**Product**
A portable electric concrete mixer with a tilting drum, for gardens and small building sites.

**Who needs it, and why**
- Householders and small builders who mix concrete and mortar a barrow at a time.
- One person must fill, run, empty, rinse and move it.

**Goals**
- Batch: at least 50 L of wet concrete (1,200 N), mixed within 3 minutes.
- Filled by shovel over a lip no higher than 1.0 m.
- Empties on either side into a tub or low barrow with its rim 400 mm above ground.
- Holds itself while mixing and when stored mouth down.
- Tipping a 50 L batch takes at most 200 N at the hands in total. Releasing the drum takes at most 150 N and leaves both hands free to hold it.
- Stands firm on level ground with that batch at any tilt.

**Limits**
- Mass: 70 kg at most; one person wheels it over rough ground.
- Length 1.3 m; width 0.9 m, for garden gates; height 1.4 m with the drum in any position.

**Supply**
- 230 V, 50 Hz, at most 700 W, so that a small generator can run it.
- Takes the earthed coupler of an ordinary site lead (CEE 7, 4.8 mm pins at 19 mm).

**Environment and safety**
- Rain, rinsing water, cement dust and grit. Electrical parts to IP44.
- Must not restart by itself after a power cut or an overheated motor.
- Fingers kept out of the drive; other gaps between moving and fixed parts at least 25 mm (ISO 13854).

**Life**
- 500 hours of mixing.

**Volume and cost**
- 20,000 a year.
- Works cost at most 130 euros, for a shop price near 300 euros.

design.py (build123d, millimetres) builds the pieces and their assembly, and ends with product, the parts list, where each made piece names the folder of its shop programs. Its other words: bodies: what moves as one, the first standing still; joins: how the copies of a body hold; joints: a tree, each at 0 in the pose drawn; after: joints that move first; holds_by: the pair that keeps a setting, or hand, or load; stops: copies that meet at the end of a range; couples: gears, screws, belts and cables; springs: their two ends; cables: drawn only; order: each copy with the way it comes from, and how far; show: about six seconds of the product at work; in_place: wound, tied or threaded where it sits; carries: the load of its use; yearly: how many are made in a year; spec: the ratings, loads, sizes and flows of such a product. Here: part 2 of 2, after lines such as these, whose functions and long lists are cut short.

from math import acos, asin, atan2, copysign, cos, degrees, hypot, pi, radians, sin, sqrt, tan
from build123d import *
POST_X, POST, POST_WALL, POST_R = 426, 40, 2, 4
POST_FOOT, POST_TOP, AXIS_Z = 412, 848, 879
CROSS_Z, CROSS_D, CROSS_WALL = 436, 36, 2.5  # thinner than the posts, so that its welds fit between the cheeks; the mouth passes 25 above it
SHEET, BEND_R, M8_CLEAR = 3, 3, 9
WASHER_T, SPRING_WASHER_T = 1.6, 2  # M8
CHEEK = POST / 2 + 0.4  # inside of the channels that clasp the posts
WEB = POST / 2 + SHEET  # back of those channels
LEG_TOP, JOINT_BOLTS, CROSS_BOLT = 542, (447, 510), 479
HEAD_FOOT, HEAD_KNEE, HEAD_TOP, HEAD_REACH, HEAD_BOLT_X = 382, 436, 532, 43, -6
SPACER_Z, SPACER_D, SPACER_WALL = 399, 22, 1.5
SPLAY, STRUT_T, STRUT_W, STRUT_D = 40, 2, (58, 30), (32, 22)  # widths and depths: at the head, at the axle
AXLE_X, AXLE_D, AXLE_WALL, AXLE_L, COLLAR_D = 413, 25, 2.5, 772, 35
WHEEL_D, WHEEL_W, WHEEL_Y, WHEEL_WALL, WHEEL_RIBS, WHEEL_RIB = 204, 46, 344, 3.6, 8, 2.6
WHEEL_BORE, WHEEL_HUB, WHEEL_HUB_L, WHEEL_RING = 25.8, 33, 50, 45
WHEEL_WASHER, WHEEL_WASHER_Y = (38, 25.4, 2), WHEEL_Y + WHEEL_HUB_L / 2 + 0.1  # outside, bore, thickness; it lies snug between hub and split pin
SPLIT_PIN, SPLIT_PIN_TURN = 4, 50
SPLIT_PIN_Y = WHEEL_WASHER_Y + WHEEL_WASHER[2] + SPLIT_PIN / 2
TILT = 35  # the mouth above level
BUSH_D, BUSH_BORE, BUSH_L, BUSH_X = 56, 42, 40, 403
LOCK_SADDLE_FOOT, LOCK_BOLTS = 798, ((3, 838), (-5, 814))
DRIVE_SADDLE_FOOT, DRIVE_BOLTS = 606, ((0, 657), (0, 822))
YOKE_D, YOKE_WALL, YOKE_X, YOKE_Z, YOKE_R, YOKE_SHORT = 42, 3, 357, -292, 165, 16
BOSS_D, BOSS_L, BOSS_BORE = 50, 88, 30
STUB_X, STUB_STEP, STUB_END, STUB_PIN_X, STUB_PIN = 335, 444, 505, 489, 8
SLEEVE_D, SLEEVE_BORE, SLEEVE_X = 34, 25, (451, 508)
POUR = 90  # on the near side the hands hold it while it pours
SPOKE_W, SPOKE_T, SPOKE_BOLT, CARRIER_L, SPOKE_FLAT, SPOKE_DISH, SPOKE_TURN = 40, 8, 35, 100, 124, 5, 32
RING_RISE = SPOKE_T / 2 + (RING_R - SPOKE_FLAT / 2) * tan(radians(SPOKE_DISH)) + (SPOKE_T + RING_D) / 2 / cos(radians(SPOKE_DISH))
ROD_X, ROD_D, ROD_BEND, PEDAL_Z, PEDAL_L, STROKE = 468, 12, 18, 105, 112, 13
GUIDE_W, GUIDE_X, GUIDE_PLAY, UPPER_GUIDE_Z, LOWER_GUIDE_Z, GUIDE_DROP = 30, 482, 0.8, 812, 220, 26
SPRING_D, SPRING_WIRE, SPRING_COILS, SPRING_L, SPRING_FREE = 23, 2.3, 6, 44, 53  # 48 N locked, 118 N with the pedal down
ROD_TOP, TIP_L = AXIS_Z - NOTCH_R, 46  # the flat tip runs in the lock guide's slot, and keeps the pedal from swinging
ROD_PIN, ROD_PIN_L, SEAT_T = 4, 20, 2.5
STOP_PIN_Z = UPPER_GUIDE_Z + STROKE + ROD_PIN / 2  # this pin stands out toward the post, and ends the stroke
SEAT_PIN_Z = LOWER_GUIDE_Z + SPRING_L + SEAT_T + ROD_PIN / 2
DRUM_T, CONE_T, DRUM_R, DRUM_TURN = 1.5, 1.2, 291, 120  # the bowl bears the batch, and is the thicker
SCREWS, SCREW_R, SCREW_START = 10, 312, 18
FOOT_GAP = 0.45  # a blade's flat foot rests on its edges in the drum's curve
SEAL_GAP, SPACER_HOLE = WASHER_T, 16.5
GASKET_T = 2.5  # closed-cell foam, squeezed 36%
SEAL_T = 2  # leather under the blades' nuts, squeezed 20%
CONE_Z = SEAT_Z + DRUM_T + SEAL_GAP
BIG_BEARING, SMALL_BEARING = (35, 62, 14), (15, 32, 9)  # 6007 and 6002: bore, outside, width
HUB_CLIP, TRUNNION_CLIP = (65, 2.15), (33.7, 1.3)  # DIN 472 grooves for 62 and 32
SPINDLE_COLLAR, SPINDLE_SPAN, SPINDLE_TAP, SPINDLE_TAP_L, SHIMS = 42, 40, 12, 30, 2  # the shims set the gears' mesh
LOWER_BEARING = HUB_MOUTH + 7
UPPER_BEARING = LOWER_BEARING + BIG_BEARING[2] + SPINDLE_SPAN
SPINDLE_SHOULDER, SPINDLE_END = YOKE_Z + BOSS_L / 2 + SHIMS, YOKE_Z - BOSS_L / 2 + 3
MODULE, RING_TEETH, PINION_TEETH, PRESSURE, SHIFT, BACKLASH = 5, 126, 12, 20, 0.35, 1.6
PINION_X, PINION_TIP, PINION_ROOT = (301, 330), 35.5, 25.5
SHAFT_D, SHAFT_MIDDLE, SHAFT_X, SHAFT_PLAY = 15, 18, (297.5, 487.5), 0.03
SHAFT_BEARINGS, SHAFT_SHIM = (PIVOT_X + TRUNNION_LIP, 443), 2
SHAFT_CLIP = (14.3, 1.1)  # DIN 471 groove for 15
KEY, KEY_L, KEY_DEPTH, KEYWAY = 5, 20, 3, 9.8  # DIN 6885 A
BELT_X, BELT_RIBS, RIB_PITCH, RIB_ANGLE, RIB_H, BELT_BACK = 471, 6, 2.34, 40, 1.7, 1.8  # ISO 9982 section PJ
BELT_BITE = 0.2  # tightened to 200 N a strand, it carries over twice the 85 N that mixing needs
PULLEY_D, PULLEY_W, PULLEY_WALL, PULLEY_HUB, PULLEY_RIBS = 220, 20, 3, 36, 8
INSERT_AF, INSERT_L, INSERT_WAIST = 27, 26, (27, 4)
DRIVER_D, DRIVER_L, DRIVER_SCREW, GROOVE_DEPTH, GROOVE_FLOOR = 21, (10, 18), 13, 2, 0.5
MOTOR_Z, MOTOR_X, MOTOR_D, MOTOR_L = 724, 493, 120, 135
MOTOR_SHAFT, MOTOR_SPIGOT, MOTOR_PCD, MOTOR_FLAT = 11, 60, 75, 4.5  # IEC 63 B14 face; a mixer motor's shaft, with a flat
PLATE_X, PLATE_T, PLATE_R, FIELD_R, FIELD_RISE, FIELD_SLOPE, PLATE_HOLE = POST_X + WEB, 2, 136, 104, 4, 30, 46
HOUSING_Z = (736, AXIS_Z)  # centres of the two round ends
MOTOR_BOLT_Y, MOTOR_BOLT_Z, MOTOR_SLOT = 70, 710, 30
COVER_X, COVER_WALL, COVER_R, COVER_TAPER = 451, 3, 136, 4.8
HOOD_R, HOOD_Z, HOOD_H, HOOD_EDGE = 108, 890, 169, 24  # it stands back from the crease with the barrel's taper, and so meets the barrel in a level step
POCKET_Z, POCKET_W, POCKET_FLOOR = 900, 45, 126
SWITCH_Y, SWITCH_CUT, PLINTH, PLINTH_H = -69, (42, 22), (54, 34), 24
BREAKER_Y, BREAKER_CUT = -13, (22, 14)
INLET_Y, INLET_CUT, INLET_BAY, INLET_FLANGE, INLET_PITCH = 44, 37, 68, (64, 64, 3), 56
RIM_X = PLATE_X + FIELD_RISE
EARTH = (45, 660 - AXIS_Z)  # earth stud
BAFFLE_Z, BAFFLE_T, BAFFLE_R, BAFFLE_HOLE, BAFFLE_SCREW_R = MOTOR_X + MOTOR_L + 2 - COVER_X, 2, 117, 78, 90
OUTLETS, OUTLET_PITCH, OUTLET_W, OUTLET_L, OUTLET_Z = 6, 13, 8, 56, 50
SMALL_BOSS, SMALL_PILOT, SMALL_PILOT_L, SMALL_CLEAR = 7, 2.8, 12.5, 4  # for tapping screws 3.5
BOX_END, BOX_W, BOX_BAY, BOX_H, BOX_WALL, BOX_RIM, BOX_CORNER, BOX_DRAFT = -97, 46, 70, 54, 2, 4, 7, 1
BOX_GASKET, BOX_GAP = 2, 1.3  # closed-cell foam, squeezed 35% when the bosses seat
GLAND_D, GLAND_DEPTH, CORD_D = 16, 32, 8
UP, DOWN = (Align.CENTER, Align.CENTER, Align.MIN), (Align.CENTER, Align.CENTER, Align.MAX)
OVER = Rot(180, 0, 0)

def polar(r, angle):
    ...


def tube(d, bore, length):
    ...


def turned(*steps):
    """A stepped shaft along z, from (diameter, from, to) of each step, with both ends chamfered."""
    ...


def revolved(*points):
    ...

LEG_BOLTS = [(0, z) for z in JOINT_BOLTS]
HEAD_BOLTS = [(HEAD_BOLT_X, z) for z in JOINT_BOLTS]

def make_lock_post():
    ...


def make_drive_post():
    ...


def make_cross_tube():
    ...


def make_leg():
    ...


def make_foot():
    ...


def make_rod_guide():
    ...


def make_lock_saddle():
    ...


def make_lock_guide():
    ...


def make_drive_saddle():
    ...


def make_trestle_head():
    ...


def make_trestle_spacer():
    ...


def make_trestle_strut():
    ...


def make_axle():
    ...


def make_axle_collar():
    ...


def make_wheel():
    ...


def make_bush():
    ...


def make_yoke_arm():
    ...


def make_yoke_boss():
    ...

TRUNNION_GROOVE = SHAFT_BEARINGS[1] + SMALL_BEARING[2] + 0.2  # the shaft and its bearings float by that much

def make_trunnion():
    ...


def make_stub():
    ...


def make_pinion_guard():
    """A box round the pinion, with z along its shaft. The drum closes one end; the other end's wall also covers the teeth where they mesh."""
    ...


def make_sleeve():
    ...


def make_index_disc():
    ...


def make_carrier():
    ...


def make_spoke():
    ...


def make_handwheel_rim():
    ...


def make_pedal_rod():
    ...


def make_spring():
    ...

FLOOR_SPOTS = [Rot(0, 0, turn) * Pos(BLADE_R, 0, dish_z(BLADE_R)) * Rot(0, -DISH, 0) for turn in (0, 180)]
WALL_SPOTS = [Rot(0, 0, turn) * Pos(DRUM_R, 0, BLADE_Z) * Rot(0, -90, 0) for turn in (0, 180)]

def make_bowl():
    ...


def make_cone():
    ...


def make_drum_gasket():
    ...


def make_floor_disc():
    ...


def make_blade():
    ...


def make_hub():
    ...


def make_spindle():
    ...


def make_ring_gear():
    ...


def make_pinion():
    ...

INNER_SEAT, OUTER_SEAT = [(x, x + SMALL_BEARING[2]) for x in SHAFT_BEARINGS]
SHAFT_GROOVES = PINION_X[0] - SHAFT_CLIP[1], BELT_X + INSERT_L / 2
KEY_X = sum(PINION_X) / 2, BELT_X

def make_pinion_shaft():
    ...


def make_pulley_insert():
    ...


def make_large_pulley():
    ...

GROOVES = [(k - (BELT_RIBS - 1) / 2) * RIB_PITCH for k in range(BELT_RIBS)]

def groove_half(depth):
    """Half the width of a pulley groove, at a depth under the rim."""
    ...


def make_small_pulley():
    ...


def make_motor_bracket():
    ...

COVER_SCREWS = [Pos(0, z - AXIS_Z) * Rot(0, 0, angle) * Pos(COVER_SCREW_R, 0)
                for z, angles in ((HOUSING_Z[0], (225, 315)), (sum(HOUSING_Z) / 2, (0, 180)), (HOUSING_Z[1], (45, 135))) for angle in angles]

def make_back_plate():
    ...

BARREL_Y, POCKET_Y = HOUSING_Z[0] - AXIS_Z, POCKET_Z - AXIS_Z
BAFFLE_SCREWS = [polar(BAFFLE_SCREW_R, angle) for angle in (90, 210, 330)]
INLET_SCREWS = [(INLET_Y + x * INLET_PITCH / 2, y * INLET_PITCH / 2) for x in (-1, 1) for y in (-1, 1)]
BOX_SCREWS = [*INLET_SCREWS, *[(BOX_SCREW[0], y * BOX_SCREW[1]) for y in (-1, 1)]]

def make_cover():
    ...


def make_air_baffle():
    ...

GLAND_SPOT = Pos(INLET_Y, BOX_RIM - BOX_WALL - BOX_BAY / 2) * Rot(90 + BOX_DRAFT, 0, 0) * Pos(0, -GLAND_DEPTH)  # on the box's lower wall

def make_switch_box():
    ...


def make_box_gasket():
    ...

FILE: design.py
# ---------------------------------------------------------------- bought parts

def make_hex_bolt(d, length, af, head):
    with BuildPart() as bolt:
        with BuildSketch():
            RegularPolygon(af / 2, 6, major_radius=False)
        extrude(amount=head)
        Cone(af / 2 + 2 * head, af / 2, head, align=UP, mode=Mode.INTERSECT)
        Cylinder(d / 2, length, align=DOWN)
    return bolt.part

def make_nut(d, af, height):
    with BuildPart() as nut:
        with BuildSketch():
            RegularPolygon(af / 2, 6, major_radius=False)
            Circle(d / 2, mode=Mode.SUBTRACT)
        extrude(amount=height)
        Cone(af / 2 + 2 * height, af / 2, height, align=UP, mode=Mode.INTERSECT)
    return nut.part


def make_lock_nut():
    with BuildPart() as nut:
        add(make_nut(8, 13, 6.8))
        with Locations((0, 0, 6.8)):
            Cone(6.1, 5.2, 2.4, align=UP)  # the collar round the nylon ring
        Hole(8 / 2)
    return nut.part


def make_pan_screw(d, length, head_d, head):
    with BuildPart() as screw:
        Cylinder(head_d / 2, head, align=UP)
        fillet(screw.edges().group_by(Axis.Z)[-1], head / 2)
        Cylinder(d / 2, length, align=DOWN)
        with Locations((0, 0, head)), PolarLocations(0, 2, 0, 180):
            Box(d, d / 5, head / 2, align=DOWN, mode=Mode.SUBTRACT)
    return screw.part


def make_set_screw(d, length):
    with BuildPart() as screw:
        Cylinder(d / 2, length, align=DOWN)
        with BuildSketch():
            RegularPolygon(d / 4, 6, major_radius=False)
        extrude(amount=-d / 2, mode=Mode.SUBTRACT)
    return screw.part


def make_bearing_rings(bore, outside, width):
    race, band = bore + 0.32 * (outside - bore), outside - 0.25 * (outside - bore)
    with BuildPart() as outer:
        add(tube(outside, race + 0.1, width))
        with Locations((0, 0, 0), (0, 0, width)):  # the seals lie back from the faces
            Hole(band / 2, 0.3)
        with Locations((0, 0, width / 2)):
            Torus(race / 2, width / 8 + 0.05, mode=Mode.SUBTRACT)
    with BuildPart() as inner:
        add(tube(race, bore, width))
        with Locations((0, 0, width / 2)):
            Torus(race / 2, width / 8)
    return inner.part, outer.part


def make_split_ring(inside, outside, t, gap):
    with BuildPart() as clip:
        add(tube(outside, inside, t))
        Box(gap, outside, 2 * t, align=(Align.CENTER, Align.MAX, Align.CENTER), mode=Mode.SUBTRACT)
    return clip.part


def make_coach_bolt(d, length, head_d, head, neck):
    dome = (head_d**2 / 4 + head**2) / (2 * head)
    with BuildPart() as bolt:
        with Locations((0, 0, head - dome)):
            Sphere(dome)
        split(bisect_by=Plane.XY)
        Box(d, d, neck, align=DOWN)
        Cylinder(d / 2 - 0.4, length, align=DOWN)
        with Locations((0, 0, -length)):
            Cylinder(d / 2, 0.75 * length, align=UP)
    return bolt.part


def make_spring_pin(d, length):
    with BuildPart() as pin:
        Cylinder(d / 2, length)
        Hole(0.31 * d)
        Box(d / 8, d, length, align=(Align.CENTER, Align.MAX, Align.CENTER), mode=Mode.SUBTRACT)
    return pin.part


def make_split_pin():
    r = SPLIT_PIN / 2 - 0.1
    with BuildPart() as pin:
        Cylinder(r, AXLE_D + 1, align=DOWN)
        with Locations(Pos(0, 0, 3.6) * Rot(90, 0, 0)):
            Torus(2.8, 1)
        Cylinder(r, 1.2, align=UP)
        with Locations(*[Pos(0, 0, -AXLE_D - 0.3) * Rot(0, side * 25, 0) for side in (-1, 1)]):
            Box(r, 1.6 * r, 10, align=DOWN)
    return pin.part


def make_key():
    with BuildPart() as key:
        with BuildSketch():
            SlotOverall(KEY_L, KEY)
        extrude(amount=KEY)
    return key.part


def make_belt():
    small, large, span = DRIVER_D / 2, PULLEY_D / 2 + RIB_H - BELT_BITE, AXIS_Z - MOTOR_Z
    angle = degrees(asin((large - small) / span))
    with BuildPart() as belt:
        with BuildLine():
            top = CenterArc((0, 0), large, -angle, 180 + 2 * angle)
            bottom = CenterArc((0, -span), small, 180 + angle, 180 - 2 * angle)
            Line(top @ 1, bottom @ 0)
            Line(bottom @ 1, top @ 0)
        ribs = [(-depth, z + side * groove_half(depth)) for z in GROOVES for depth, side in ((0, -1), (RIB_H, -1), (RIB_H, 1), (0, 1))]
        with BuildSketch(Plane(top @ 0, x_dir=(top @ 0).normalized(), z_dir=-(top % 0))):
            Polygon(*ribs, (BELT_BACK, ribs[-1][1]), (BELT_BACK, ribs[0][1]), align=None)
        sweep()
    return belt.part


TERMINAL_BOX, MOTOR_GLAND = (0, MOTOR_D / 2 + 22, 45), (0, MOTOR_D / 2 + 11, 85)  # the middle of its lid, the gland's mouth


def make_motor_housing():
    with BuildPart() as motor:
        Cylinder(MOTOR_D / 2, MOTOR_L, align=UP)
        chamfer(motor.edges().filter_by(GeomType.CIRCLE), 10)
        with BuildSketch(Plane.XY.offset(20)):
            with PolarLocations(MOTOR_D / 2, 30):
                Rectangle(12, 7)
        extrude(amount=MOTOR_L - 60, mode=Mode.SUBTRACT)  # cooling fins
        with Locations((0, 0, MOTOR_L - 40)):  # the fan's cowl, and its intake
            add(tube(MOTOR_D - 6, 24, 28), mode=Mode.SUBTRACT)
        with Locations((0, 0, MOTOR_L)), PolarLocations(27, 8):
            Hole(9, 15)
        Cylinder(MOTOR_SPIGOT / 2, 2.5, align=DOWN)
        with Locations(MOTOR_GLAND):
            Cylinder(9, 20, align=DOWN)
        with Locations(TERMINAL_BOX):
            Box(50, 32, 44, align=(Align.CENTER, Align.MAX, Align.CENTER))
        with Locations(Pos(0, 0, 20) * Rot(0, 0, 40) * Pos(MOTOR_D / 2 + 14, 0)):
            Cylinder(18, 70, align=UP)  # capacitor
        with PolarLocations(MOTOR_PCD / 2, 4, 45):
            Hole(5 / 2, 12)
        Hole(MOTOR_SHAFT / 2 + 0.05, MOTOR_L - 10)
    return motor.part


def make_motor_shaft():
    end = BELT_X - DRIVER_L[0] - MOTOR_X
    with BuildPart() as shaft:
        add(turned((MOTOR_SHAFT - 0.02, end, MOTOR_L - 10.2)))
        with Locations((MOTOR_FLAT, 0, BELT_X + DRIVER_SCREW - MOTOR_X)):
            Box(2, MOTOR_SHAFT, 8, align=(Align.MIN, Align.CENTER, Align.CENTER), mode=Mode.SUBTRACT)
    return shaft.part


def snap_in(cut, flange, behind, tabs):
    """A panel part: flange on z = 0, body with two snaps behind the panel, and its push-on tabs."""
    with BuildPart() as part:
        with BuildSketch():
            RectangleRounded(*flange[:2], 2)
        extrude(amount=flange[2])
        with BuildSketch():
            RectangleRounded(cut[0] - 0.4, cut[1] - 0.4, 2)
        extrude(amount=-behind)
        with BuildSketch(Plane.XZ):
            Polygon((cut[0] / 2 - 0.5, -COVER_WALL - 0.1), (cut[0] / 2 - 0.5, -COVER_WALL - 7), (cut[0] / 2 + 0.6, -COVER_WALL - 0.1), align=None)
            mirror(about=Plane.YZ)
        extrude(amount=4, both=True)
        with Locations(*[(x, y, -behind) for x, y in tabs]):
            Box(0.8, 6.3, 8, align=DOWN)
    return part.part


SWITCH_FLANGE = (50, 26, 13)
SWITCH_TABS, SWITCH_BEHIND = ((14, -5), (14, 5), (-4, -5), (-4, 5), (-14, 0)), 30  # L and N in, L and N out, the holding coil
INLET_TABS, INLET_BEHIND = ((-9.5, 0), (9.5, 0), (0, 10)), 10
BREAKER_TABS, BREAKER_BEHIND = ((6, 0), (-6, 0)), 32


def make_switch():
    with BuildPart() as switch:
        add(snap_in(SWITCH_CUT, SWITCH_FLANGE, SWITCH_BEHIND, SWITCH_TABS))
        with BuildSketch(Plane.XY.offset(SWITCH_FLANGE[2])):
            with GridLocations(23, 0, 2, 1):
                RectangleRounded(19, 20, 3)
        extrude(amount=4)  # start and stop buttons
    return switch.part


def make_breaker():
    with BuildPart() as breaker:
        add(snap_in(BREAKER_CUT, (26, 18, 3), BREAKER_BEHIND, BREAKER_TABS))
        Cylinder(6, 14, align=UP)  # reset button under its splash cap
    return breaker.part


def make_inlet():
    """A CEE 7/4 plug in a collar, which takes the coupler of a site lead."""
    with BuildPart() as inlet:
        with BuildSketch():
            RectangleRounded(*INLET_FLANGE[:2], 4)
            with GridLocations(INLET_PITCH, INLET_PITCH, 2, 2):
                Circle(SMALL_CLEAR / 2, mode=Mode.SUBTRACT)
        extrude(amount=INLET_FLANGE[2])
        Cylinder(INLET_CUT / 2 - 0.5, INLET_BEHIND, align=DOWN)
        with Locations((0, 0, INLET_FLANGE[2])):
            add(tube(52, 47, 38))
            Cylinder(36.8 / 2, 17.5, align=UP)
            with GridLocations(19, 0, 2, 1):
                Cylinder(4.8 / 2, 17.5 + 19, align=UP)
            with GridLocations(0, 36.8, 1, 2):  # channels for the earth clips
                Box(9, 6, 17.5, align=UP, mode=Mode.SUBTRACT)
        with Locations(*[(x, y, -INLET_BEHIND) for x, y in INLET_TABS]):
            Box(0.8, 6.3, 8, align=DOWN)
    return inlet.part


def make_gland():
    with BuildPart() as gland:
        add(revolved((0, -8), (GLAND_D / 2, -8), (GLAND_D / 2, 0), (7.6, 0), (7.6, 5.5), (10.6, 5.5), (10.6, 20), (7.6, 25), (0, 25)))
        add(make_nut(CORD_D, 19, 3.5))
        Hole(CORD_D / 2)
    return gland.part


# ---------------------------------------------------------------- places

LEFT, RIGHT = Pos(-POST_X, 0, 0) * Rot(0, 0, 180), Pos(POST_X, 0, 0)
AXLE = Pos(AXLE_X, 0, WHEEL_D / 2) * Rot(90, 0, 0)
AXLE_ENDS = [AXLE * Rot(0, 0, SPLIT_PIN_TURN) * Rot(turn, 0, 0) for turn in (0, 180)]
STRUTS = [Pos(AXLE_X, 0, HEAD_KNEE) * Rot(0, 0, turn) * Pos(0, CHEEK + SHEET, 0) * Rot(SPLAY - 90, 0, 0) for turn in (180, 0)]
DRIVE = Pos(0, 0, AXIS_Z) * Plane.YZ.location  # z along the tilt axis toward the motor, y upward
LOCK = Rot(0, 0, 180) * DRIVE
HANDWHEEL = LOCK * Rot(0, 0, SPOKE_TURN)
YOKE = Pos(0, 0, AXIS_Z) * Rot(90 - TILT, 0, 0)
SHAFT = YOKE * Plane.YZ.location
DRUM = YOKE * Rot(0, 0, DRUM_TURN)
MOTOR = DRIVE * Pos(0, MOTOR_Z - AXIS_Z, 0)
POCKET = DRIVE * Pos(0, POCKET_Y, COVER_X + POCKET_FLOOR)
BOX = POCKET * Pos(0, 0, -COVER_WALL - BOX_GAP)
BAFFLE = DRIVE * Pos(0, BARREL_Y, COVER_X + BAFFLE_Z)
MOUTH = Vector(0, -cos(radians(TILT)), sin(radians(TILT)))

if __name__ == "__main__":
    bush, arm, strut, collar, wheel, blade = make_bush(), make_yoke_arm(), make_trestle_strut(), make_axle_collar(), make_wheel(), make_blade()
    long_bolt, motor_bolt, nut, washer = make_hex_bolt(8, 60, 13, 5.3), make_hex_bolt(8, 20, 13, 5.3), make_lock_nut(), tube(16, 8.4, WASHER_T)
    spoke_bolt, large_washer, seal = make_hex_bolt(8, 30, 13, 5.3), tube(24, 8.4, 2), tube(24, 8, SEAL_T)
    spring_washer, motor_spring_washer = make_split_ring(8.1, 14.8, SPRING_WASHER_T, 1), make_split_ring(5.1, 9.2, 1.2, 0.6)
    flange_screw, blade_screw = make_pan_screw(8, 16, 16, 6), make_coach_bolt(8, 25, 20, 4.5, 4.9)
    cover_screw, small_screw, motor_screw = make_pan_screw(4.2, 16, 8, 3.4), make_pan_screw(3.5, 13, 6.6, 2.9), make_pan_screw(5, 12, 9.5, 3.7)
    (big_inner, big_outer), (small_inner, small_outer) = make_bearing_rings(*BIG_BEARING), make_bearing_rings(*SMALL_BEARING)

    key, shaft_clip, split_pin, rod_pin = make_key(), make_split_ring(SHAFT_CLIP[0], 19, 1, 3.3), make_split_pin(), make_spring_pin(ROD_PIN, ROD_PIN_L)
    wheel_washer, spindle_shim, shaft_shim = tube(*WHEEL_WASHER), tube(42, 30, 1), tube(21, 15, SHAFT_SHIM)

    # bolted joints: the face under the head with z away from it, and the grip
    across = 2 * (CHEEK + SHEET)
    frame_joints = [(Pos(side * (POST_X + x), across / 2, z) * Rot(-90, 0, 0), across)
                    for side, bolts in ((-1, LEG_BOLTS), (1, HEAD_BOLTS), (-1, LOCK_BOLTS), (1, DRIVE_BOLTS)) for x, z in bolts]

    frame_joints += [(Pos(POST_X + WEB, 0, CROSS_BOLT) * Rot(0, 90, 0), POST + SHEET)]
    spoke_joints = [(HANDWHEEL * Pos(side * SPOKE_BOLT, 0, SLEEVE_X[1] + 2 * SPOKE_T), 2 * SPOKE_T) for side in (-1, 1)]
    motor_joints = [(DRIVE * Pos(side * MOTOR_BOLT_Y, MOTOR_BOLT_Z - AXIS_Z, PLATE_X - WASHER_T) * OVER, WASHER_T + PLATE_T + SHEET) for side in (-1, 1)]
    flange_spots = [DRUM * Pos(0, 0, CONE_Z + CONE_T) * spot for spot in PolarLocations(SCREW_R, SCREWS, SCREW_START)]
    motor_spots = [MOTOR * Pos(0, 0, MOTOR_X - SHEET) * spot * OVER for spot in PolarLocations(MOTOR_PCD / 2, 4, 45)]
    under_yoke = YOKE * Pos(0, 0, YOKE_Z - BOSS_L / 2) * OVER
    blade_spots = [DRUM * spot for spot in FLOOR_SPOTS + WALL_SPOTS]
    blade_seats = [DRUM * spot * OVER * Pos(0, 0, t) for spots, t in ((FLOOR_SPOTS, DRUM_T), (WALL_SPOTS, CONE_T)) for spot in spots]
    hub_bearings = [YOKE * Pos(0, 0, z) for z in (LOWER_BEARING, UPPER_BEARING)]
    shaft_bearings = [SHAFT * Pos(0, 0, x) for x in SHAFT_BEARINGS]
    shaft_shims = [*range(PINION_X[1], INNER_SEAT[0], SHAFT_SHIM), *range(OUTER_SEAT[1], BELT_X - INSERT_L // 2, SHAFT_SHIM)]

    assembly = Compound(children=[
        LEFT * make_lock_post(),  # Lock post-1
        RIGHT * make_drive_post(),  # Drive post-1
        Pos(POST / 2 - POST_X, 0, CROSS_Z) * Rot(0, 90, 0) * make_cross_tube(),  # Cross tube-1
        LEFT * make_leg(),  # Leg-1
        LEFT * make_foot(),  # Foot-1
        LEFT * make_rod_guide(),  # Rod guide-1
        RIGHT * make_trestle_head(),  # Trestle head-1
        Pos(AXLE_X, CHEEK, SPACER_Z) * Rot(90, 0, 0) * make_trestle_spacer(),  # Trestle spacer-1
        *[place * strut for place in STRUTS],  # Trestle strut
        AXLE_ENDS[0] * make_axle(),  # Axle-1
        *[end * Pos(0, 0, WHEEL_Y - WHEEL_HUB_L / 2 - SHEET - 0.5) * collar for end in AXLE_ENDS],  # Axle collar
        *[AXLE * Pos(0, 0, side * WHEEL_Y) * Rot(0, 0, -5) * wheel for side in (1, -1)],  # Wheel
        *[end * Pos(0, 0, WHEEL_WASHER_Y) * wheel_washer for end in AXLE_ENDS],  # Wheel washer
        *[end * Pos(AXLE_D / 2, 0, SPLIT_PIN_Y) * Rot(0, 90, 0) * Rot(0, 0, 90) * split_pin for end in AXLE_ENDS],  # Split pin
        LEFT * make_lock_saddle(),  # Lock saddle-1
        LEFT * Pos(0, 0, UPPER_GUIDE_Z) * make_lock_guide(),  # Lock guide-1
        LOCK * Pos(0, 0, BUSH_X) * bush,  # Lock bush-1
        RIGHT * make_drive_saddle(),  # Drive saddle-1
        DRIVE * Pos(0, 0, BUSH_X) * bush,  # Drive bush-1
        DRIVE * Pos(0, 0, PLATE_X) * make_back_plate(),  # Back plate-1
        *[YOKE * Rot(0, 0, turn) * arm for turn in (0, 180)],  # Yoke arm
        YOKE * Pos(0, 0, YOKE_Z - BOSS_L / 2) * make_yoke_boss(),  # Yoke boss-1
        SHAFT * make_trunnion(),  # Trunnion-1
        HANDWHEEL * Rot(0, 0, 90) * make_stub(),  # Stub-1
        SHAFT * make_pinion_guard(),  # Pinion guard-1
        HANDWHEEL * Rot(0, 0, 90) * make_sleeve(),  # Sleeve-1
        DRIVE * Pos(0, 0, -ROD_X) * make_index_disc(),  # Index disc-1
        HANDWHEEL * Pos(0, 0, SLEEVE_X[1]) * make_carrier(),  # Carrier-1
        HANDWHEEL * Pos(0, 0, STUB_PIN_X) * Rot(90, 0, 0) * make_spring_pin(STUB_PIN, 35),  # Sleeve pin-1
        HANDWHEEL * Pos(0, 0, SLEEVE_X[1] + SPOKE_T) * make_spoke(),  # Spoke-1
        HANDWHEEL * Pos(0, 0, SLEEVE_X[1] + SPOKE_T + RING_RISE) * make_handwheel_rim(),  # Handwheel rim-1
        Pos(-ROD_X, 0, 0) * make_pedal_rod(),  # Pedal rod-1
        Pos(-ROD_X, 0, LOWER_GUIDE_Z) * make_spring(),  # Spring-1
        Pos(-ROD_X, 0, LOWER_GUIDE_Z + SPRING_L) * tube(24, 13, SEAT_T),  # Spring seat-1
        Pos((ROD_PIN_L - ROD_D) / 2 - ROD_X, 0, STOP_PIN_Z) * Rot(0, 90, 0) * rod_pin,  # Stop pin-1
        Pos(-ROD_X, 0, SEAT_PIN_Z) * Rot(0, 90, 0) * rod_pin,  # Stop pin-2
        DRUM * make_bowl(),  # Bowl-1
        DRUM * make_cone(),  # Cone-1
        DRUM * Pos(0, 0, CONE_Z - (SEAL_GAP + GASKET_T) / 2) * make_drum_gasket(),  # Drum gasket-1
        DRUM * make_ring_gear(),  # Ring gear-1
        *[spot * Pos(0, 0, -CONE_T - SEAL_GAP) * washer for spot in flange_spots],  # Flange spacer
        *[spot * spring_washer for spot in flange_spots],  # Flange lock washer
        *[spot * Pos(0, 0, SPRING_WASHER_T) * flange_screw for spot in flange_spots],  # Flange screw
        DRUM * make_floor_disc(),  # Floor disc-1
        DRUM * make_hub(),  # Hub-1
        *[DRUM * Rot(0, 0, turn) * blade for turn in (0, 180)],  # Blade
        *[spot * Pos(0, 0, FOOT_GAP + SHEET) * blade_screw for spot in blade_spots],  # Blade screw
        *[seat * Pos(0, 0, (SEAL_GAP - SEAL_T) / 2) * seal for seat in blade_seats],  # Sealing washer
        *[seat * Pos(0, 0, SEAL_GAP) * large_washer for seat in blade_seats],  # Blade washer
        *[seat * Pos(0, 0, SEAL_GAP + 2) * nut for seat in blade_seats],  # Blade nut
        YOKE * make_spindle(),  # Spindle-1
        *[place * big_inner for place in hub_bearings],  # Hub bearing inner
        *[place * big_outer for place in hub_bearings],  # Hub bearing outer
        DRUM * Pos(0, 0, LOWER_BEARING - 2) * make_split_ring(56, HUB_CLIP[0], 2, 8),  # Hub circlip-1
        *[YOKE * Pos(0, 0, SPINDLE_SHOULDER - 1 - k) * spindle_shim for k in range(SHIMS)],  # Spindle shim
        under_yoke * tube(40, 13, 6),  # Spindle washer-1
        under_yoke * Pos(0, 0, 6) * make_split_ring(12.2, 21.1, 2.5, 1.5),  # Spindle lock washer-1
        under_yoke * Pos(0, 0, 6 + 2.5) * make_hex_bolt(SPINDLE_TAP, 30, 18, 7.5),  # Spindle bolt-1
        SHAFT * make_pinion_shaft(),  # Pinion shaft-1
        SHAFT * make_pinion(),  # Pinion-1
        *[place * small_inner for place in shaft_bearings],  # Shaft bearing inner
        *[place * small_outer for place in shaft_bearings],  # Shaft bearing outer
        SHAFT * Pos(0, 0, TRUNNION_GROOVE + 0.05) * make_split_ring(27, TRUNNION_CLIP[0], 1.2, 6),  # Trunnion circlip-1
        *[SHAFT * Pos(0, 0, x) * shaft_shim for x in shaft_shims],  # Shaft shim
        *[SHAFT * Pos(SHAFT_D / 2 - KEY_DEPTH, 0, x) * Rot(0, 90, 0) * key for x in KEY_X],  # Key
        *[SHAFT * Pos(0, 0, x + 0.05) * shaft_clip for x in SHAFT_GROOVES],  # Shaft circlip
        SHAFT * Pos(0, 0, BELT_X) * make_pulley_insert(),  # Pulley insert-1
        SHAFT * Pos(0, 0, BELT_X) * make_large_pulley(),  # Large pulley-1
        DRIVE * Pos(0, 0, BELT_X) * make_belt(),  # Belt-1
        MOTOR * Pos(0, 0, BELT_X) * Rot(0, 0, -90) * make_small_pulley(),  # Small pulley-1
        MOTOR * Pos(0, -MOTOR_FLAT - 6, BELT_X + DRIVER_SCREW) * Rot(90, 0, 0) * make_set_screw(4, 6),  # Set screw-1
        MOTOR * Pos(0, 0, PLATE_X + PLATE_T) * make_motor_bracket(),  # Motor bracket-1
        MOTOR * Pos(0, 0, MOTOR_X) * make_motor_housing(),  # Motor-1
        MOTOR * Pos(0, 0, MOTOR_X) * Rot(0, 0, -90) * make_motor_shaft(),  # Motor shaft-1
        *[spot * motor_spring_washer for spot in motor_spots],  # Motor lock washer
        *[spot * Pos(0, 0, 1.2) * motor_screw for spot in motor_spots],  # Motor screw
        DRIVE * Pos(0, 0, COVER_X) * make_cover(),  # Cover-1
        *[DRIVE * Pos(0, 0, RIM_X) * spot * OVER * cover_screw for spot in COVER_SCREWS],  # Cover screw
        DRIVE * Pos(*EARTH, PLATE_X) * OVER * make_pan_screw(4, 12, 8, 3.1),  # Earth screw-1
        DRIVE * Pos(*EARTH, PLATE_X + PLATE_T) * make_split_ring(4.1, 7.6, 0.9, 0.5),  # Earth washer-1
        *[DRIVE * Pos(*EARTH, PLATE_X + PLATE_T + 0.9 + k * 3.2) * make_nut(4, 7, 3.2) for k in range(2)],  # Earth nut
        POCKET * Pos(SWITCH_Y, 0, PLINTH_H) * make_switch(),  # Switch-1
        POCKET * Pos(BREAKER_Y, 0) * make_breaker(),  # Circuit breaker-1
        POCKET * Pos(INLET_Y, 0) * make_inlet(),  # Inlet-1
        BOX * make_switch_box(),  # Switch box-1
        BOX * Pos(0, 0, (BOX_GAP - BOX_GASKET) / 2) * make_box_gasket(),  # Box gasket-1
        *[POCKET * Pos(*spot, INLET_FLANGE[2] * (spot in INLET_SCREWS)) * small_screw for spot in BOX_SCREWS],  # Box screw
        BOX * GLAND_SPOT * make_gland(),  # Cable gland-1
        BOX * GLAND_SPOT * OVER * Pos(0, 0, BOX_WALL) * make_nut(GLAND_D, 22, 5),  # Gland nut-1
        BAFFLE * make_air_baffle(),  # Air baffle-1
        *[BAFFLE * Pos(spot) * OVER * small_screw for spot in BAFFLE_SCREWS],  # Baffle screw
        *[head * long_bolt for head, grip in frame_joints],  # Frame bolt
        *[head * Pos(0, 0, -grip) * OVER * washer for head, grip in frame_joints],  # Frame washer
        *[head * Pos(0, 0, -grip - WASHER_T) * OVER * nut for head, grip in frame_joints],  # Frame nut
        *[head * spoke_bolt for head, grip in spoke_joints],  # Spoke bolt
        *[head * Pos(0, 0, -grip) * OVER * nut for head, grip in spoke_joints],  # Spoke nut
        *[head * motor_bolt for head, grip in motor_joints],  # Motor bolt
        *[head * OVER * washer for head, grip in motor_joints],  # Motor washer
        *[head * Pos(0, 0, -grip) * OVER * nut for head, grip in motor_joints],  # Motor nut
    ])

# ---------------------------------------------------------------- product

GREY, ORANGE = "#d9dad4 paint", "#e8701a paint"
S235, S355, DC01, IRON = "mild steel S235", "structural steel S355", "steel DC01", "cast iron"
MADE = {
    "Lock post": (S235, GREY), "Drive post": (S235, GREY), "Cross tube": (S235, GREY), "Leg": (S235, GREY), "Foot": (S235, GREY), "Rod guide": (S235, GREY),
    "Trestle head": (S235, GREY), "Trestle spacer": (S235, GREY), "Trestle strut": (DC01, GREY), "Axle": (S355, GREY), "Axle collar": (S235, GREY),
    "Lock guide": (S355, GREY),
    "Wheel": ("PP", "black plastic"), "Lock saddle": (S235, GREY), "Lock bush": (S355, GREY), "Drive saddle": (S235, ORANGE), "Drive bush": (S355, ORANGE),
    "Back plate": (DC01, ORANGE), "Yoke arm": (S355, GREY), "Yoke boss": (S355, GREY), "Trunnion": (S355, GREY), "Stub": (S355, GREY), "Pinion guard": (S235, GREY),
    "Sleeve": (S355, GREY), "Index disc": (S355, GREY), "Carrier": (S235, GREY), "Spoke": (S235, ORANGE), "Handwheel rim": (S235, ORANGE),
    "Pedal rod": (S355, ORANGE), "Spring": ("spring steel", "zinc steel"), "Bowl": (DC01, ORANGE), "Cone": (DC01, ORANGE), "Ring gear": (IRON, ORANGE),
    "Drum gasket": ("foam", "black rubber"), "Box gasket": ("foam", "black rubber"),
    "Floor disc": (DC01, ORANGE), "Hub": (S355, ORANGE), "Blade": (S235, ORANGE), "Spindle": ("steel C45", "blackened steel"),
    "Pinion shaft": ("steel C45", "blackened steel"), "Pinion": (IRON, "blackened steel"), "Pulley insert": ("free-cutting steel 11SMnPb30", "zinc steel"),
    "Large pulley": ("PA6-GF30", "black plastic"), "Small pulley": ("free-cutting steel 11SMnPb30", "zinc steel"), "Motor bracket": (S235, "zinc steel"),
    "Cover": ("PP", "#1450a0 plastic"), "Air baffle": ("PP", "black plastic"), "Switch box": ("ABS V0", "black plastic"),
}
BOUGHT = {
    "Frame bolt": "ISO4017 M8x60", "Frame washer": "ISO7089 M8", "Frame nut": "ISO7040 M8", "Spoke bolt": "ISO4017 M8x30", "Spoke nut": "ISO7040 M8",
    "Motor bolt": "ISO4017 M8x20", "Motor washer": "ISO7089 M8", "Motor nut": "ISO7040 M8", "Spindle bolt": "ISO4017 M12x30",
    "Flange screw": "ISO7045 M8x16", "Blade nut": "ISO7040 M8", "Motor screw": "ISO7045 M5x12", "Cover screw": "TAPPING 4.2x16",
    "Earth screw": "ISO7045 M4x12", "Earth nut": "ISO4032 M4", "Flange spacer": "ISO7089 M8", "Box screw": "TAPPING 3.5x13", "Baffle screw": "TAPPING 3.5x13",
    "Set screw": "ISO4026 M4x6", "Spring seat": "ISO7089 M12", "Cable gland": "GLAND M16",
}
MOTOR_NAME = "single-phase induction motor 230 V 550 W input, 2800 rpm, IP44, with fan, capacitor, and thermal protector on a terminal of its own"

UNITS = {  # name as sold, material, finish, grams
    "Wheel washer": ("narrow-rim washer for a 1 inch axle, 25.4 x 38 x 2, zinc steel", "steel", "zinc steel", 9.8),
    "Spindle shim": ("shim ring 30 x 42 x 1, steel, DIN 988", "steel", "steel", 5),
    "Shaft shim": ("shim ring 15 x 21 x 2, steel, DIN 988", "steel", "steel", 2.7),
    "Spindle washer": ("heavy washer 13 x 40 x 6", "steel C45", "zinc steel", 53),
    "Earth washer": ("spring lock washer M4, DIN 127 B, 4.1 x 7.6 x 0.9", "spring steel", "zinc steel", 0.2),
    "Motor lock washer": ("spring lock washer M5, DIN 127 B, 5.1 x 9.2 x 1.2", "spring steel", "zinc steel", 0.4),
    "Flange lock washer": ("spring lock washer M8, DIN 127 B, 8.1 x 14.8 x 2", "spring steel", "zinc steel", 1.6),
    "Spindle lock washer": ("spring lock washer M12, DIN 127 B, 12.2 x 21.1 x 2.5", "spring steel", "zinc steel", 4),
    "Blade washer": ("large washer ISO7093 M8, 24 x 2, zinc steel", "steel", "zinc steel", 6),
    "Blade screw": ("carriage bolt M8 x 25, DIN 603, class 4.6, zinc plated", "zinc steel", "zinc steel", 14.9),
    "Sealing washer": ("leather sealing washer 8 x 24 x 2", "leather", "brown leather", 0.7),
    "Split pin": ("split pin 4 x 36, opened", "mild steel", "zinc steel", 3.5),
    "Sleeve pin": ("slotted spring pin 8 x 35, heavy duty", "spring steel", "zinc steel", 8),
    "Stop pin": ("slotted spring pin 4 x 20, heavy duty", "spring steel", "zinc steel", 1.2),
    "Key": ("parallel key DIN6885 A 5 x 5 x 20, steel C45", "steel C45", "bright steel", 3.7),
    "Shaft circlip": ("external circlip 15 x 1", "spring steel", "blackened spring steel", 0.7),
    "Hub circlip": ("internal circlip 62 x 2", "spring steel", "blackened spring steel", 12),
    "Trunnion circlip": ("internal circlip 32 x 1.2", "spring steel", "blackened spring steel", 2.5),
    "Shaft bearing inner": ("sealed ball bearing 6002-2RS, 15 x 32 x 9", "bearing steel", "steel", 10),
    "Shaft bearing outer": ("sealed ball bearing 6002-2RS, 15 x 32 x 9", "bearing steel", "steel", 20),
    "Hub bearing inner": ("sealed ball bearing 6007-2RS, 35 x 62 x 14", "bearing steel", "steel", 50),
    "Hub bearing outer": ("sealed ball bearing 6007-2RS, 35 x 62 x 14", "bearing steel", "steel", 105),
    "Belt": ("ribbed belt 6 PJ 762", "rubber", "black rubber", 40),
    "Motor": (MOTOR_NAME, "aluminium", "grey paint", 5400),
    "Motor shaft": (MOTOR_NAME, "steel C45", "steel", 125),
    "Switch": ("no-volt release switch, two-pole, 230 V 6 A, IP54, snap-in, with a fifth tab for its coil", "PA6", "black plastic", 60),
    "Circuit breaker": ("resettable thermal fuse (circuit breaker) 250 V 4 A, snap-in, with splash cap IP54", "PA6", "black plastic", 15),
    "Inlet": ("flanged mains inlet with collar, earthed, CEE 7/4, 250 V 16 A, IP44", "PA6", "black plastic", 60),
    "Gland nut": ("locknut M16 x 1.5, nylon", "PA6", "light grey plastic", 1.3),
}
pieces = {name: {"folder": name.lower().replace(" ", "_"), "material": material, "finish": finish} for name, (material, finish) in MADE.items()}
pieces |= {name: {"bought": sold} for name, sold in BOUGHT.items()}
pieces |= {name: dict(zip(("bought", "material", "finish", "grams"), unit)) for name, unit in UNITS.items()}
pieces["Lock bush"]["folder"] = pieces["Drive bush"]["folder"] = "bush"
for name in ("Belt", "Shaft circlip", "Hub circlip", "Trunnion circlip"):
    pieces[name]["flexible"] = True
pieces["Split pin"]["set"] = True
for name, male, d, pitch, start, end in (("Blade screw", True, 8, 1.25, -25, -6.25), ("Gland nut", False, GLAND_D, 1.5, 0, 5)):
    pieces[name]["threads"] = [{"male": male, "d": d, "pitch": pitch, "from": [0, 0, start], "to": [0, 0, end]}]
pieces["Motor"]["threads"] = [{"male": False, "d": 5, "pitch": 0.8, "from": [*polar(MOTOR_PCD / 2, a), 0], "to": [*polar(MOTOR_PCD / 2, a), 12]} for a in range(45, 360, 90)]


def copies(name, count):
    return [f"{name}-{k + 1}" for k in range(count)]


def put(names, way=None, travel=60):
    step = {"put": [names] if isinstance(names, str) else names}
    return step | {"from": [*Vector(way)], "travel": travel} if way is not None else step


def group(name, *steps):
    return {"group": name, "steps": list(steps)}


def z_of(place):
    return Plane(place).z_dir


def bolt_blade(k):
    way = blade_in[k - 1]
    return put(f"Blade screw-{k}", way, 30), *[put(f"{name}-{k}", -way, 25) for name in ("Sealing washer", "Blade washer", "Blade nut")]


def wire(*points):
    """A lead through (place, point, direction) in the housing; 1 and -1 run along the place's z."""
    heading = lambda place, way: Plane(place).from_local_coords((0, 0, way) if way in (1, -1) else way) - place.position
    return [["frame", [*(place * Pos(point)).position], [*heading(place, way).normalized()]] for place, point, way in points]


X, Y, Z = Vector(1, 0, 0), Vector(0, 1, 0), Vector(0, 0, 1)
SIDE = MOUTH.cross(X)  # across the yoke
WELDS = [  # MAG welds, made before the coat
    ("Cross tube-1", "Lock post-1"), ("Cross tube-1", "Drive post-1"), ("Foot-1", "Leg-1"), ("Rod guide-1", "Leg-1"), ("Trestle spacer-1", "Trestle head-1"),
    *[(strut, other) for strut in copies("Trestle strut", 2) for other in ("Trestle head-1", "Axle-1")], *[(collar, "Axle-1") for collar in copies("Axle collar", 2)],
    ("Lock guide-1", "Lock saddle-1"), ("Lock bush-1", "Lock saddle-1"), ("Drive bush-1", "Drive saddle-1"), ("Back plate-1", "Drive saddle-1"),
    ("Yoke arm-1", "Yoke boss-1"), ("Yoke arm-2", "Yoke boss-1"), ("Yoke arm-1", "Trunnion-1"), ("Yoke arm-2", "Stub-1"), ("Pinion guard-1", "Yoke arm-1"),
    ("Pinion guard-1", "Trunnion-1"), ("Index disc-1", "Sleeve-1"), ("Carrier-1", "Sleeve-1"), ("Handwheel rim-1", "Spoke-1"),
    ("Hub-1", "Floor disc-1"), ("Floor disc-1", "Bowl-1"), ("Hub-1", "Bowl-1"),
]
PRESSED = [
    *[(ring, "Spindle-1") for ring in copies("Hub bearing inner", 2)], *[(ring, "Hub-1") for ring in copies("Hub bearing outer", 2)],
    *[(ring, "Pinion shaft-1") for ring in copies("Shaft bearing inner", 2)], *[(pin, "Pedal rod-1") for pin in copies("Stop pin", 2)],
    ("Sleeve pin-1", "Stub-1"), ("Sleeve pin-1", "Sleeve-1"),
]
PANEL_UNITS = ["Switch-1", "Circuit breaker-1"]
blade_in = [z_of(DRUM * spot) for spot in FLOOR_SPOTS + WALL_SPOTS]
switch, breaker, inlet = (POCKET * Pos(y, 0, -behind - 7) for y, behind in ((SWITCH_Y, SWITCH_BEHIND - PLINTH_H), (BREAKER_Y, BREAKER_BEHIND), (INLET_Y, INLET_BEHIND)))
motor = MOTOR * Pos(0, 0, MOTOR_X) * Pos(TERMINAL_BOX) * Rot(-90, 0, 0)
stud, past = DRIVE * Pos(*EARTH, PLATE_X + 11), MOTOR * Pos(95, 10, MOTOR_X + 12) * Rot(-90, 0, 0)
gland, motor_gland = BOX * GLAND_SPOT, MOTOR * Pos(0, 0, MOTOR_X) * Pos(MOTOR_GLAND)
# The motor's cord, rubber, 4 x 0.75 mm2, is 200 long between the glands: enough to take the cover off, too short to reach the pulley
cord = lambda x, y: [(gland, (x, y, -8), 1), (gland, (x, y, 25), 1), (motor_gland, (x + 72, y + 20, -2), 1), (motor_gland, (x + 34, y + 6, 38), (-1, 0, 0)),
                     (motor_gland, (x, y, 0), -1)]
core = lambda turn: [*cord(*polar(1.9, turn)), (motor_gland, (*polar(1.9, turn), -20), -1)]
along_box = lambda tab: [(switch, tab, -1), *[(BOX, (x, tab[1], 10 - BOX_H), (1, 0, 0)) for x in (SWITCH_Y + tab[0] + 10, 0)]]
LEADS = [  # without their insulated push-on and ring terminals
    ("brown", wire((inlet, INLET_TABS[0], -1), (breaker, BREAKER_TABS[0], 1))),
    ("brown", wire((breaker, BREAKER_TABS[1], -1), (switch, SWITCH_TABS[0], 1))),
    ("blue", wire(*along_box(SWITCH_TABS[1]), (inlet, INLET_TABS[1], 1))),
    ("brown", wire(*along_box(SWITCH_TABS[2]), *core(0))),
    ("blue", wire(*along_box(SWITCH_TABS[3]), *core(90))),
    ("black", wire(*along_box(SWITCH_TABS[4]), *core(180))),  # the coil is fed through the motor's protector: when that opens, the switch drops out and stays off
    ("green", wire((inlet, INLET_TABS[2], -1), *core(270))),
    ("green", wire((stud, (0, -1), 1), (past, (5, 0), 1), (motor, (15, 0), -1))),  # earth, on from the motor to the stud
]

product = {
    "name": "Concrete mixer",
    "yearly": 20000,
    "pieces": pieces,
    "bodies": {
        "frame": ["Lock post-1"],
        "yoke": [*copies("Yoke arm", 2), "Yoke boss-1", "Trunnion-1", "Stub-1", "Pinion guard-1", "Sleeve-1", "Index disc-1", "Carrier-1", "Sleeve pin-1", "Spoke-1",
                 "Handwheel rim-1", *copies("Spoke bolt", 2), *copies("Spoke nut", 2), "Spindle-1", *copies("Hub bearing inner", 2), *copies("Spindle shim", SHIMS),
                 "Spindle washer-1", "Spindle lock washer-1", "Spindle bolt-1", *copies("Shaft bearing outer", 2), "Trunnion circlip-1"],
        "drum": ["Bowl-1", "Cone-1", "Drum gasket-1", "Ring gear-1", "Floor disc-1", "Hub-1", "Hub circlip-1", *copies("Hub bearing outer", 2), *copies("Blade", 2),
                 *copies("Flange spacer", SCREWS), *copies("Flange lock washer", SCREWS), *copies("Flange screw", SCREWS),
                 *copies("Sealing washer", 4), *copies("Blade screw", 4), *copies("Blade washer", 4), *copies("Blade nut", 4)],
        "shaft": ["Pinion shaft-1", "Pinion-1", *copies("Shaft bearing inner", 2), *copies("Shaft shim", 5), *copies("Key", 2), *copies("Shaft circlip", 2),
                  "Pulley insert-1", "Large pulley-1"],
        "rotor": ["Motor shaft-1", "Small pulley-1", "Set screw-1"],
        "rod": ["Pedal rod-1", "Spring seat-1", *copies("Stop pin", 2)],
        "near wheel": ["Wheel-1"],
        "far wheel": ["Wheel-2"],
    },
    # The set screw, and every screw that sits on a lock washer, also gets thread locker, which is not listed
    "joins": [*[[*pair, "weld"] for pair in WELDS], *[[*pair, "press"] for pair in PRESSED],
              ["Large pulley-1", "Pulley insert-1", "overmould"], *[[unit, "Cover-1", "snap"] for unit in PANEL_UNITS]],
    "joints": [
        {"name": "pedal", "type": "slide", "on": "frame", "moves": "rod", "at": [-ROD_X, 0, UPPER_GUIDE_Z], "axis": [0, 0, -1], "range": [0, STROKE]},
        {"name": "tilt", "type": "hinge", "on": "frame", "moves": "yoke", "at": [0, 0, AXIS_Z], "axis": [1, 0, 0], "after": {"pedal": STROKE},
         "holds_by": ["Pedal rod-1", "Index disc-1"]},  # at the five notches; between them the hands hold it
        {"name": "motor", "type": "hinge", "on": "frame", "moves": "rotor", "at": [MOTOR_X, 0, MOTOR_Z], "axis": [1, 0, 0]},
        {"name": "pinion", "type": "hinge", "on": "yoke", "moves": "shaft", "at": [BUSH_X, 0, AXIS_Z], "axis": [1, 0, 0]},
        {"name": "drum", "type": "hinge", "on": "yoke", "moves": "drum", "at": [*(YOKE * Pos(0, 0, UPPER_BEARING)).position], "axis": [*MOUTH]},
        *[{"name": name, "type": "hinge", "on": "frame", "moves": name, "at": [AXLE_X, y, WHEEL_D / 2], "axis": [0, 1, 0]}
          for name, y in (("near wheel", -WHEEL_Y), ("far wheel", WHEEL_Y))],
    ],
    "stops": [{"joint": "pedal", "at": 0, "between": ["Pedal rod-1", "Index disc-1"]}, {"joint": "pedal", "at": STROKE, "between": ["Stop pin-1", "Lock guide-1"]}],
    "couples": [{"follows": "pinion", "drive": "motor", "between": ["Large pulley-1", "Small pulley-1"], "belt": "Belt-1"},
                {"follows": "drum", "drive": "pinion", "ratio": -PINION_TEETH / RING_TEETH, "between": ["Ring gear-1", "Pinion-1"]}],
    "springs": [{"copy": "Spring-1", "from": ["frame", [-ROD_X, 0, LOWER_GUIDE_Z]], "to": ["rod", [-ROD_X, 0, LOWER_GUIDE_Z + SPRING_L]]}],
    "cables": [{"d": 2.6, "finish": f"{colour} plastic", "through": through} for colour, through in LEADS] + [{"d": CORD_D, "finish": "black rubber", "through": wire(*cord(0, 0))}],
    "order": [  # each welded group is machined and coated before anything is fitted to it, which has no step
        group("frame", put("Cross tube-1"), put("Lock post-1", -X), put("Drive post-1", X)),
        group("leg", put("Leg-1"), put("Foot-1", -Z), put("Rod guide-1", -X)),
        group("pedal", put("@leg"), put("Spring-1", -X, 40), put("Spring seat-1", -X, 40), put("Pedal rod-1", -Z, ROD_TOP - LOWER_GUIDE_Z + 10), put("Stop pin-2", -X, 22)),
        group("trestle", put("Trestle head-1"), put("Trestle spacer-1", -Z), put("Trestle strut-1", -Y), put("Trestle strut-2", Y), put("Axle-1", -Z),
              put("Axle collar-1", -Y, 90), put("Axle collar-2", Y, 90)),
        group("lock support", put("Lock saddle-1"), put("Lock guide-1", -X), put("Lock bush-1", Z)),
        group("drive support", put("Drive saddle-1"), put("Drive bush-1", Z), put("Back plate-1", X)),
        group("index hub", put("Sleeve-1"), put("Index disc-1", X), put("Carrier-1", -X)),
        group("handwheel", put("Spoke-1"), put("Handwheel rim-1", -X)),
        group("pulley", put("Pulley insert-1"), put("Large pulley-1", X)),  # moulded round the insert, not slid on
        group("motor", put(["Motor-1", "Motor shaft-1"]), put("Motor bracket-1", -X), put(copies("Motor lock washer", 4), -X, 10), put(copies("Motor screw", 4), -X, 20),
              put("Small pulley-1", -X), put("Set screw-1", -Z, 10)),
        group("box", put("Switch box-1"), put("Box gasket-1", X, 10), put("Cable gland-1", z_of(gland), 15), put("Gland nut-1", -z_of(gland), 10)),
        group("cover", put("Cover-1"), put("Air baffle-1", -X, 200), put(copies("Baffle screw", 3), -X, 20), put([*PANEL_UNITS, "Inlet-1"], X),
              put("@box", -X, 140), put(copies("Box screw", len(BOX_SCREWS)), X, 45)),
        group("shaft", put("Pinion shaft-1"), put(["Shaft bearing inner-1", "Shaft bearing outer-1"], -X), put(["Shaft bearing inner-2", "Shaft bearing outer-2"], X)),
        group("spindle", put("Spindle-1"), put(["Hub bearing inner-1", "Hub bearing outer-1"], -MOUTH, 100), put(["Hub bearing inner-2", "Hub bearing outer-2"], MOUTH)),
        group("hub", put("Floor disc-1"), put("Hub-1", -MOUTH, 100)),
        group("drum", put("Bowl-1"), put("@hub", MOUTH, 320),
              put("@spindle", -MOUTH, 100), put("Hub circlip-1", -MOUTH, 90),  # the hub is warmed, so that no force goes through the balls
              put("Blade-1", blade_in[0], 40), *bolt_blade(1), put("Blade-2", blade_in[1], 40), *bolt_blade(2),
              put("Ring gear-1", -MOUTH, 360), put("Drum gasket-1", MOUTH, 120), put(copies("Flange spacer", SCREWS), MOUTH, 10), put("Cone-1", MOUTH, 130),
              put(copies("Flange lock washer", SCREWS), MOUTH, 10), put(copies("Flange screw", SCREWS), MOUTH, 25), *bolt_blade(3), *bolt_blade(4)),
        group("yoke", put("Yoke boss-1"), put("Yoke arm-1", X), put("Yoke arm-2", -X), put(["Trunnion-1", "Stub-1"], MOUTH), put("Pinion guard-1", -X),
              put("@shaft", X, 170), put("Trunnion circlip-1", X, 40),
              put("Shaft shim-2", -X), put("Shaft shim-1", -X), put("Key-1", SIDE, 10), put("Pinion-1", -X), put("Shaft circlip-1", -X, 10),
              put("@lock support", -X, 120), put("@drive support", X, 100)),
        put("@frame"), put("@pedal", -X), put("@trestle", X, 80),
        put("Wheel-1", -Y, 80), put("Wheel-2", Y, 80), put("Wheel washer-1", -Y, 25), put("Wheel washer-2", Y, 25),
        *[put(pin, Plane(end).x_dir, 40) for pin, end in zip(copies("Split pin", 2), AXLE_ENDS)],
        put("@yoke", Z, 260), put(copies("Frame bolt", 8), Y, 70), put(copies("Frame washer", 8), -Y, 20), put(copies("Frame nut", 8), -Y, 20),
        put("Frame bolt-9", X, 70), put("Frame washer-9", -X, 25), put("Frame nut-9", -X, 25),
        put("Spindle shim-2", MOUTH, 10), put("Spindle shim-1", MOUTH, 10), put("@drum", MOUTH, 340),
        put("Spindle washer-1", -MOUTH, 10), put("Spindle lock washer-1", -MOUTH, 10), put("Spindle bolt-1", -MOUTH, 40),
        put("Stop pin-1", -X, 22), put("@index hub", -X, 70), put("Sleeve pin-1", Plane(HANDWHEEL).y_dir, 45),
        put("@handwheel", -X), put(copies("Spoke bolt", 2), -X, 40), put(copies("Spoke nut", 2), X, 15),
        *[put(shim, X, 40) for shim in copies("Shaft shim", 5)[2:]], put("Key-2", SIDE, 10), put("@pulley", X, 40), put("Shaft circlip-2", X, 10),
        put("Earth screw-1", -X, 15), put("Earth washer-1", X, 15), put("Earth nut-1", X, 15), put("Earth nut-2", X, 15), put("@motor", X),
        put("Belt-1") | {"in_place": "wound"},  # an endless belt, laid on with the motor raised in its slots, then tightened
        put(copies("Motor washer", 2), -X, 10), put(copies("Motor bolt", 2), -X, 30), put(copies("Motor nut", 2), X, 15),
        put("@cover", X, 220), put(copies("Cover screw", len(COVER_SCREWS)), -X, 20),
    ],
    "show": [
        {"move": {"motor": 15000}, "seconds": 1.8, "steady": True},
        {"move": {"pedal": STROKE, "motor": 17500}, "seconds": 0.3, "steady": True},
        {"move": {"tilt": POUR, "motor": 27500}, "seconds": 1.2, "steady": True},
        {"move": {"motor": 37500}, "seconds": 1.2, "steady": True},
        {"move": {"tilt": 0, "motor": 47500}, "seconds": 1.2, "steady": True},
        {"move": {"pedal": 0, "motor": 50000}, "seconds": 0.3, "steady": True},
    ],
    "carries": [{"on": ["Bowl-1", "Cone-1"], "newtons": 1500}],  # a batch of 63 L, which fills the drum in the mixing notch
    "spec": {"volts": 230, "watts": 550, "ip": 44, "grams": 62700, "size": [1240, 790, 1260],
             "loads": [{"on": "Handwheel rim-1", "newtons": 200}, {"joint": "pedal", "newtons": 300},
                       {"joint": "tilt", "newton_metres": 75}, {"joint": "drum", "newton_metres": 90}, {"in": "Cover-1", "bar": 0.001}],  # only the fan's pressure
             "flows": [{"of": "air", "bar": 0.001, "in": [COVER_X + BAFFLE_Z + BAFFLE_T / 2, 0, MOTOR_Z],  # from the fan's intake in the baffle to the outlets
                        "out": [COVER_X + OUTLET_Z, 0, HOUSING_Z[0] - HOOD_R]}]},
}
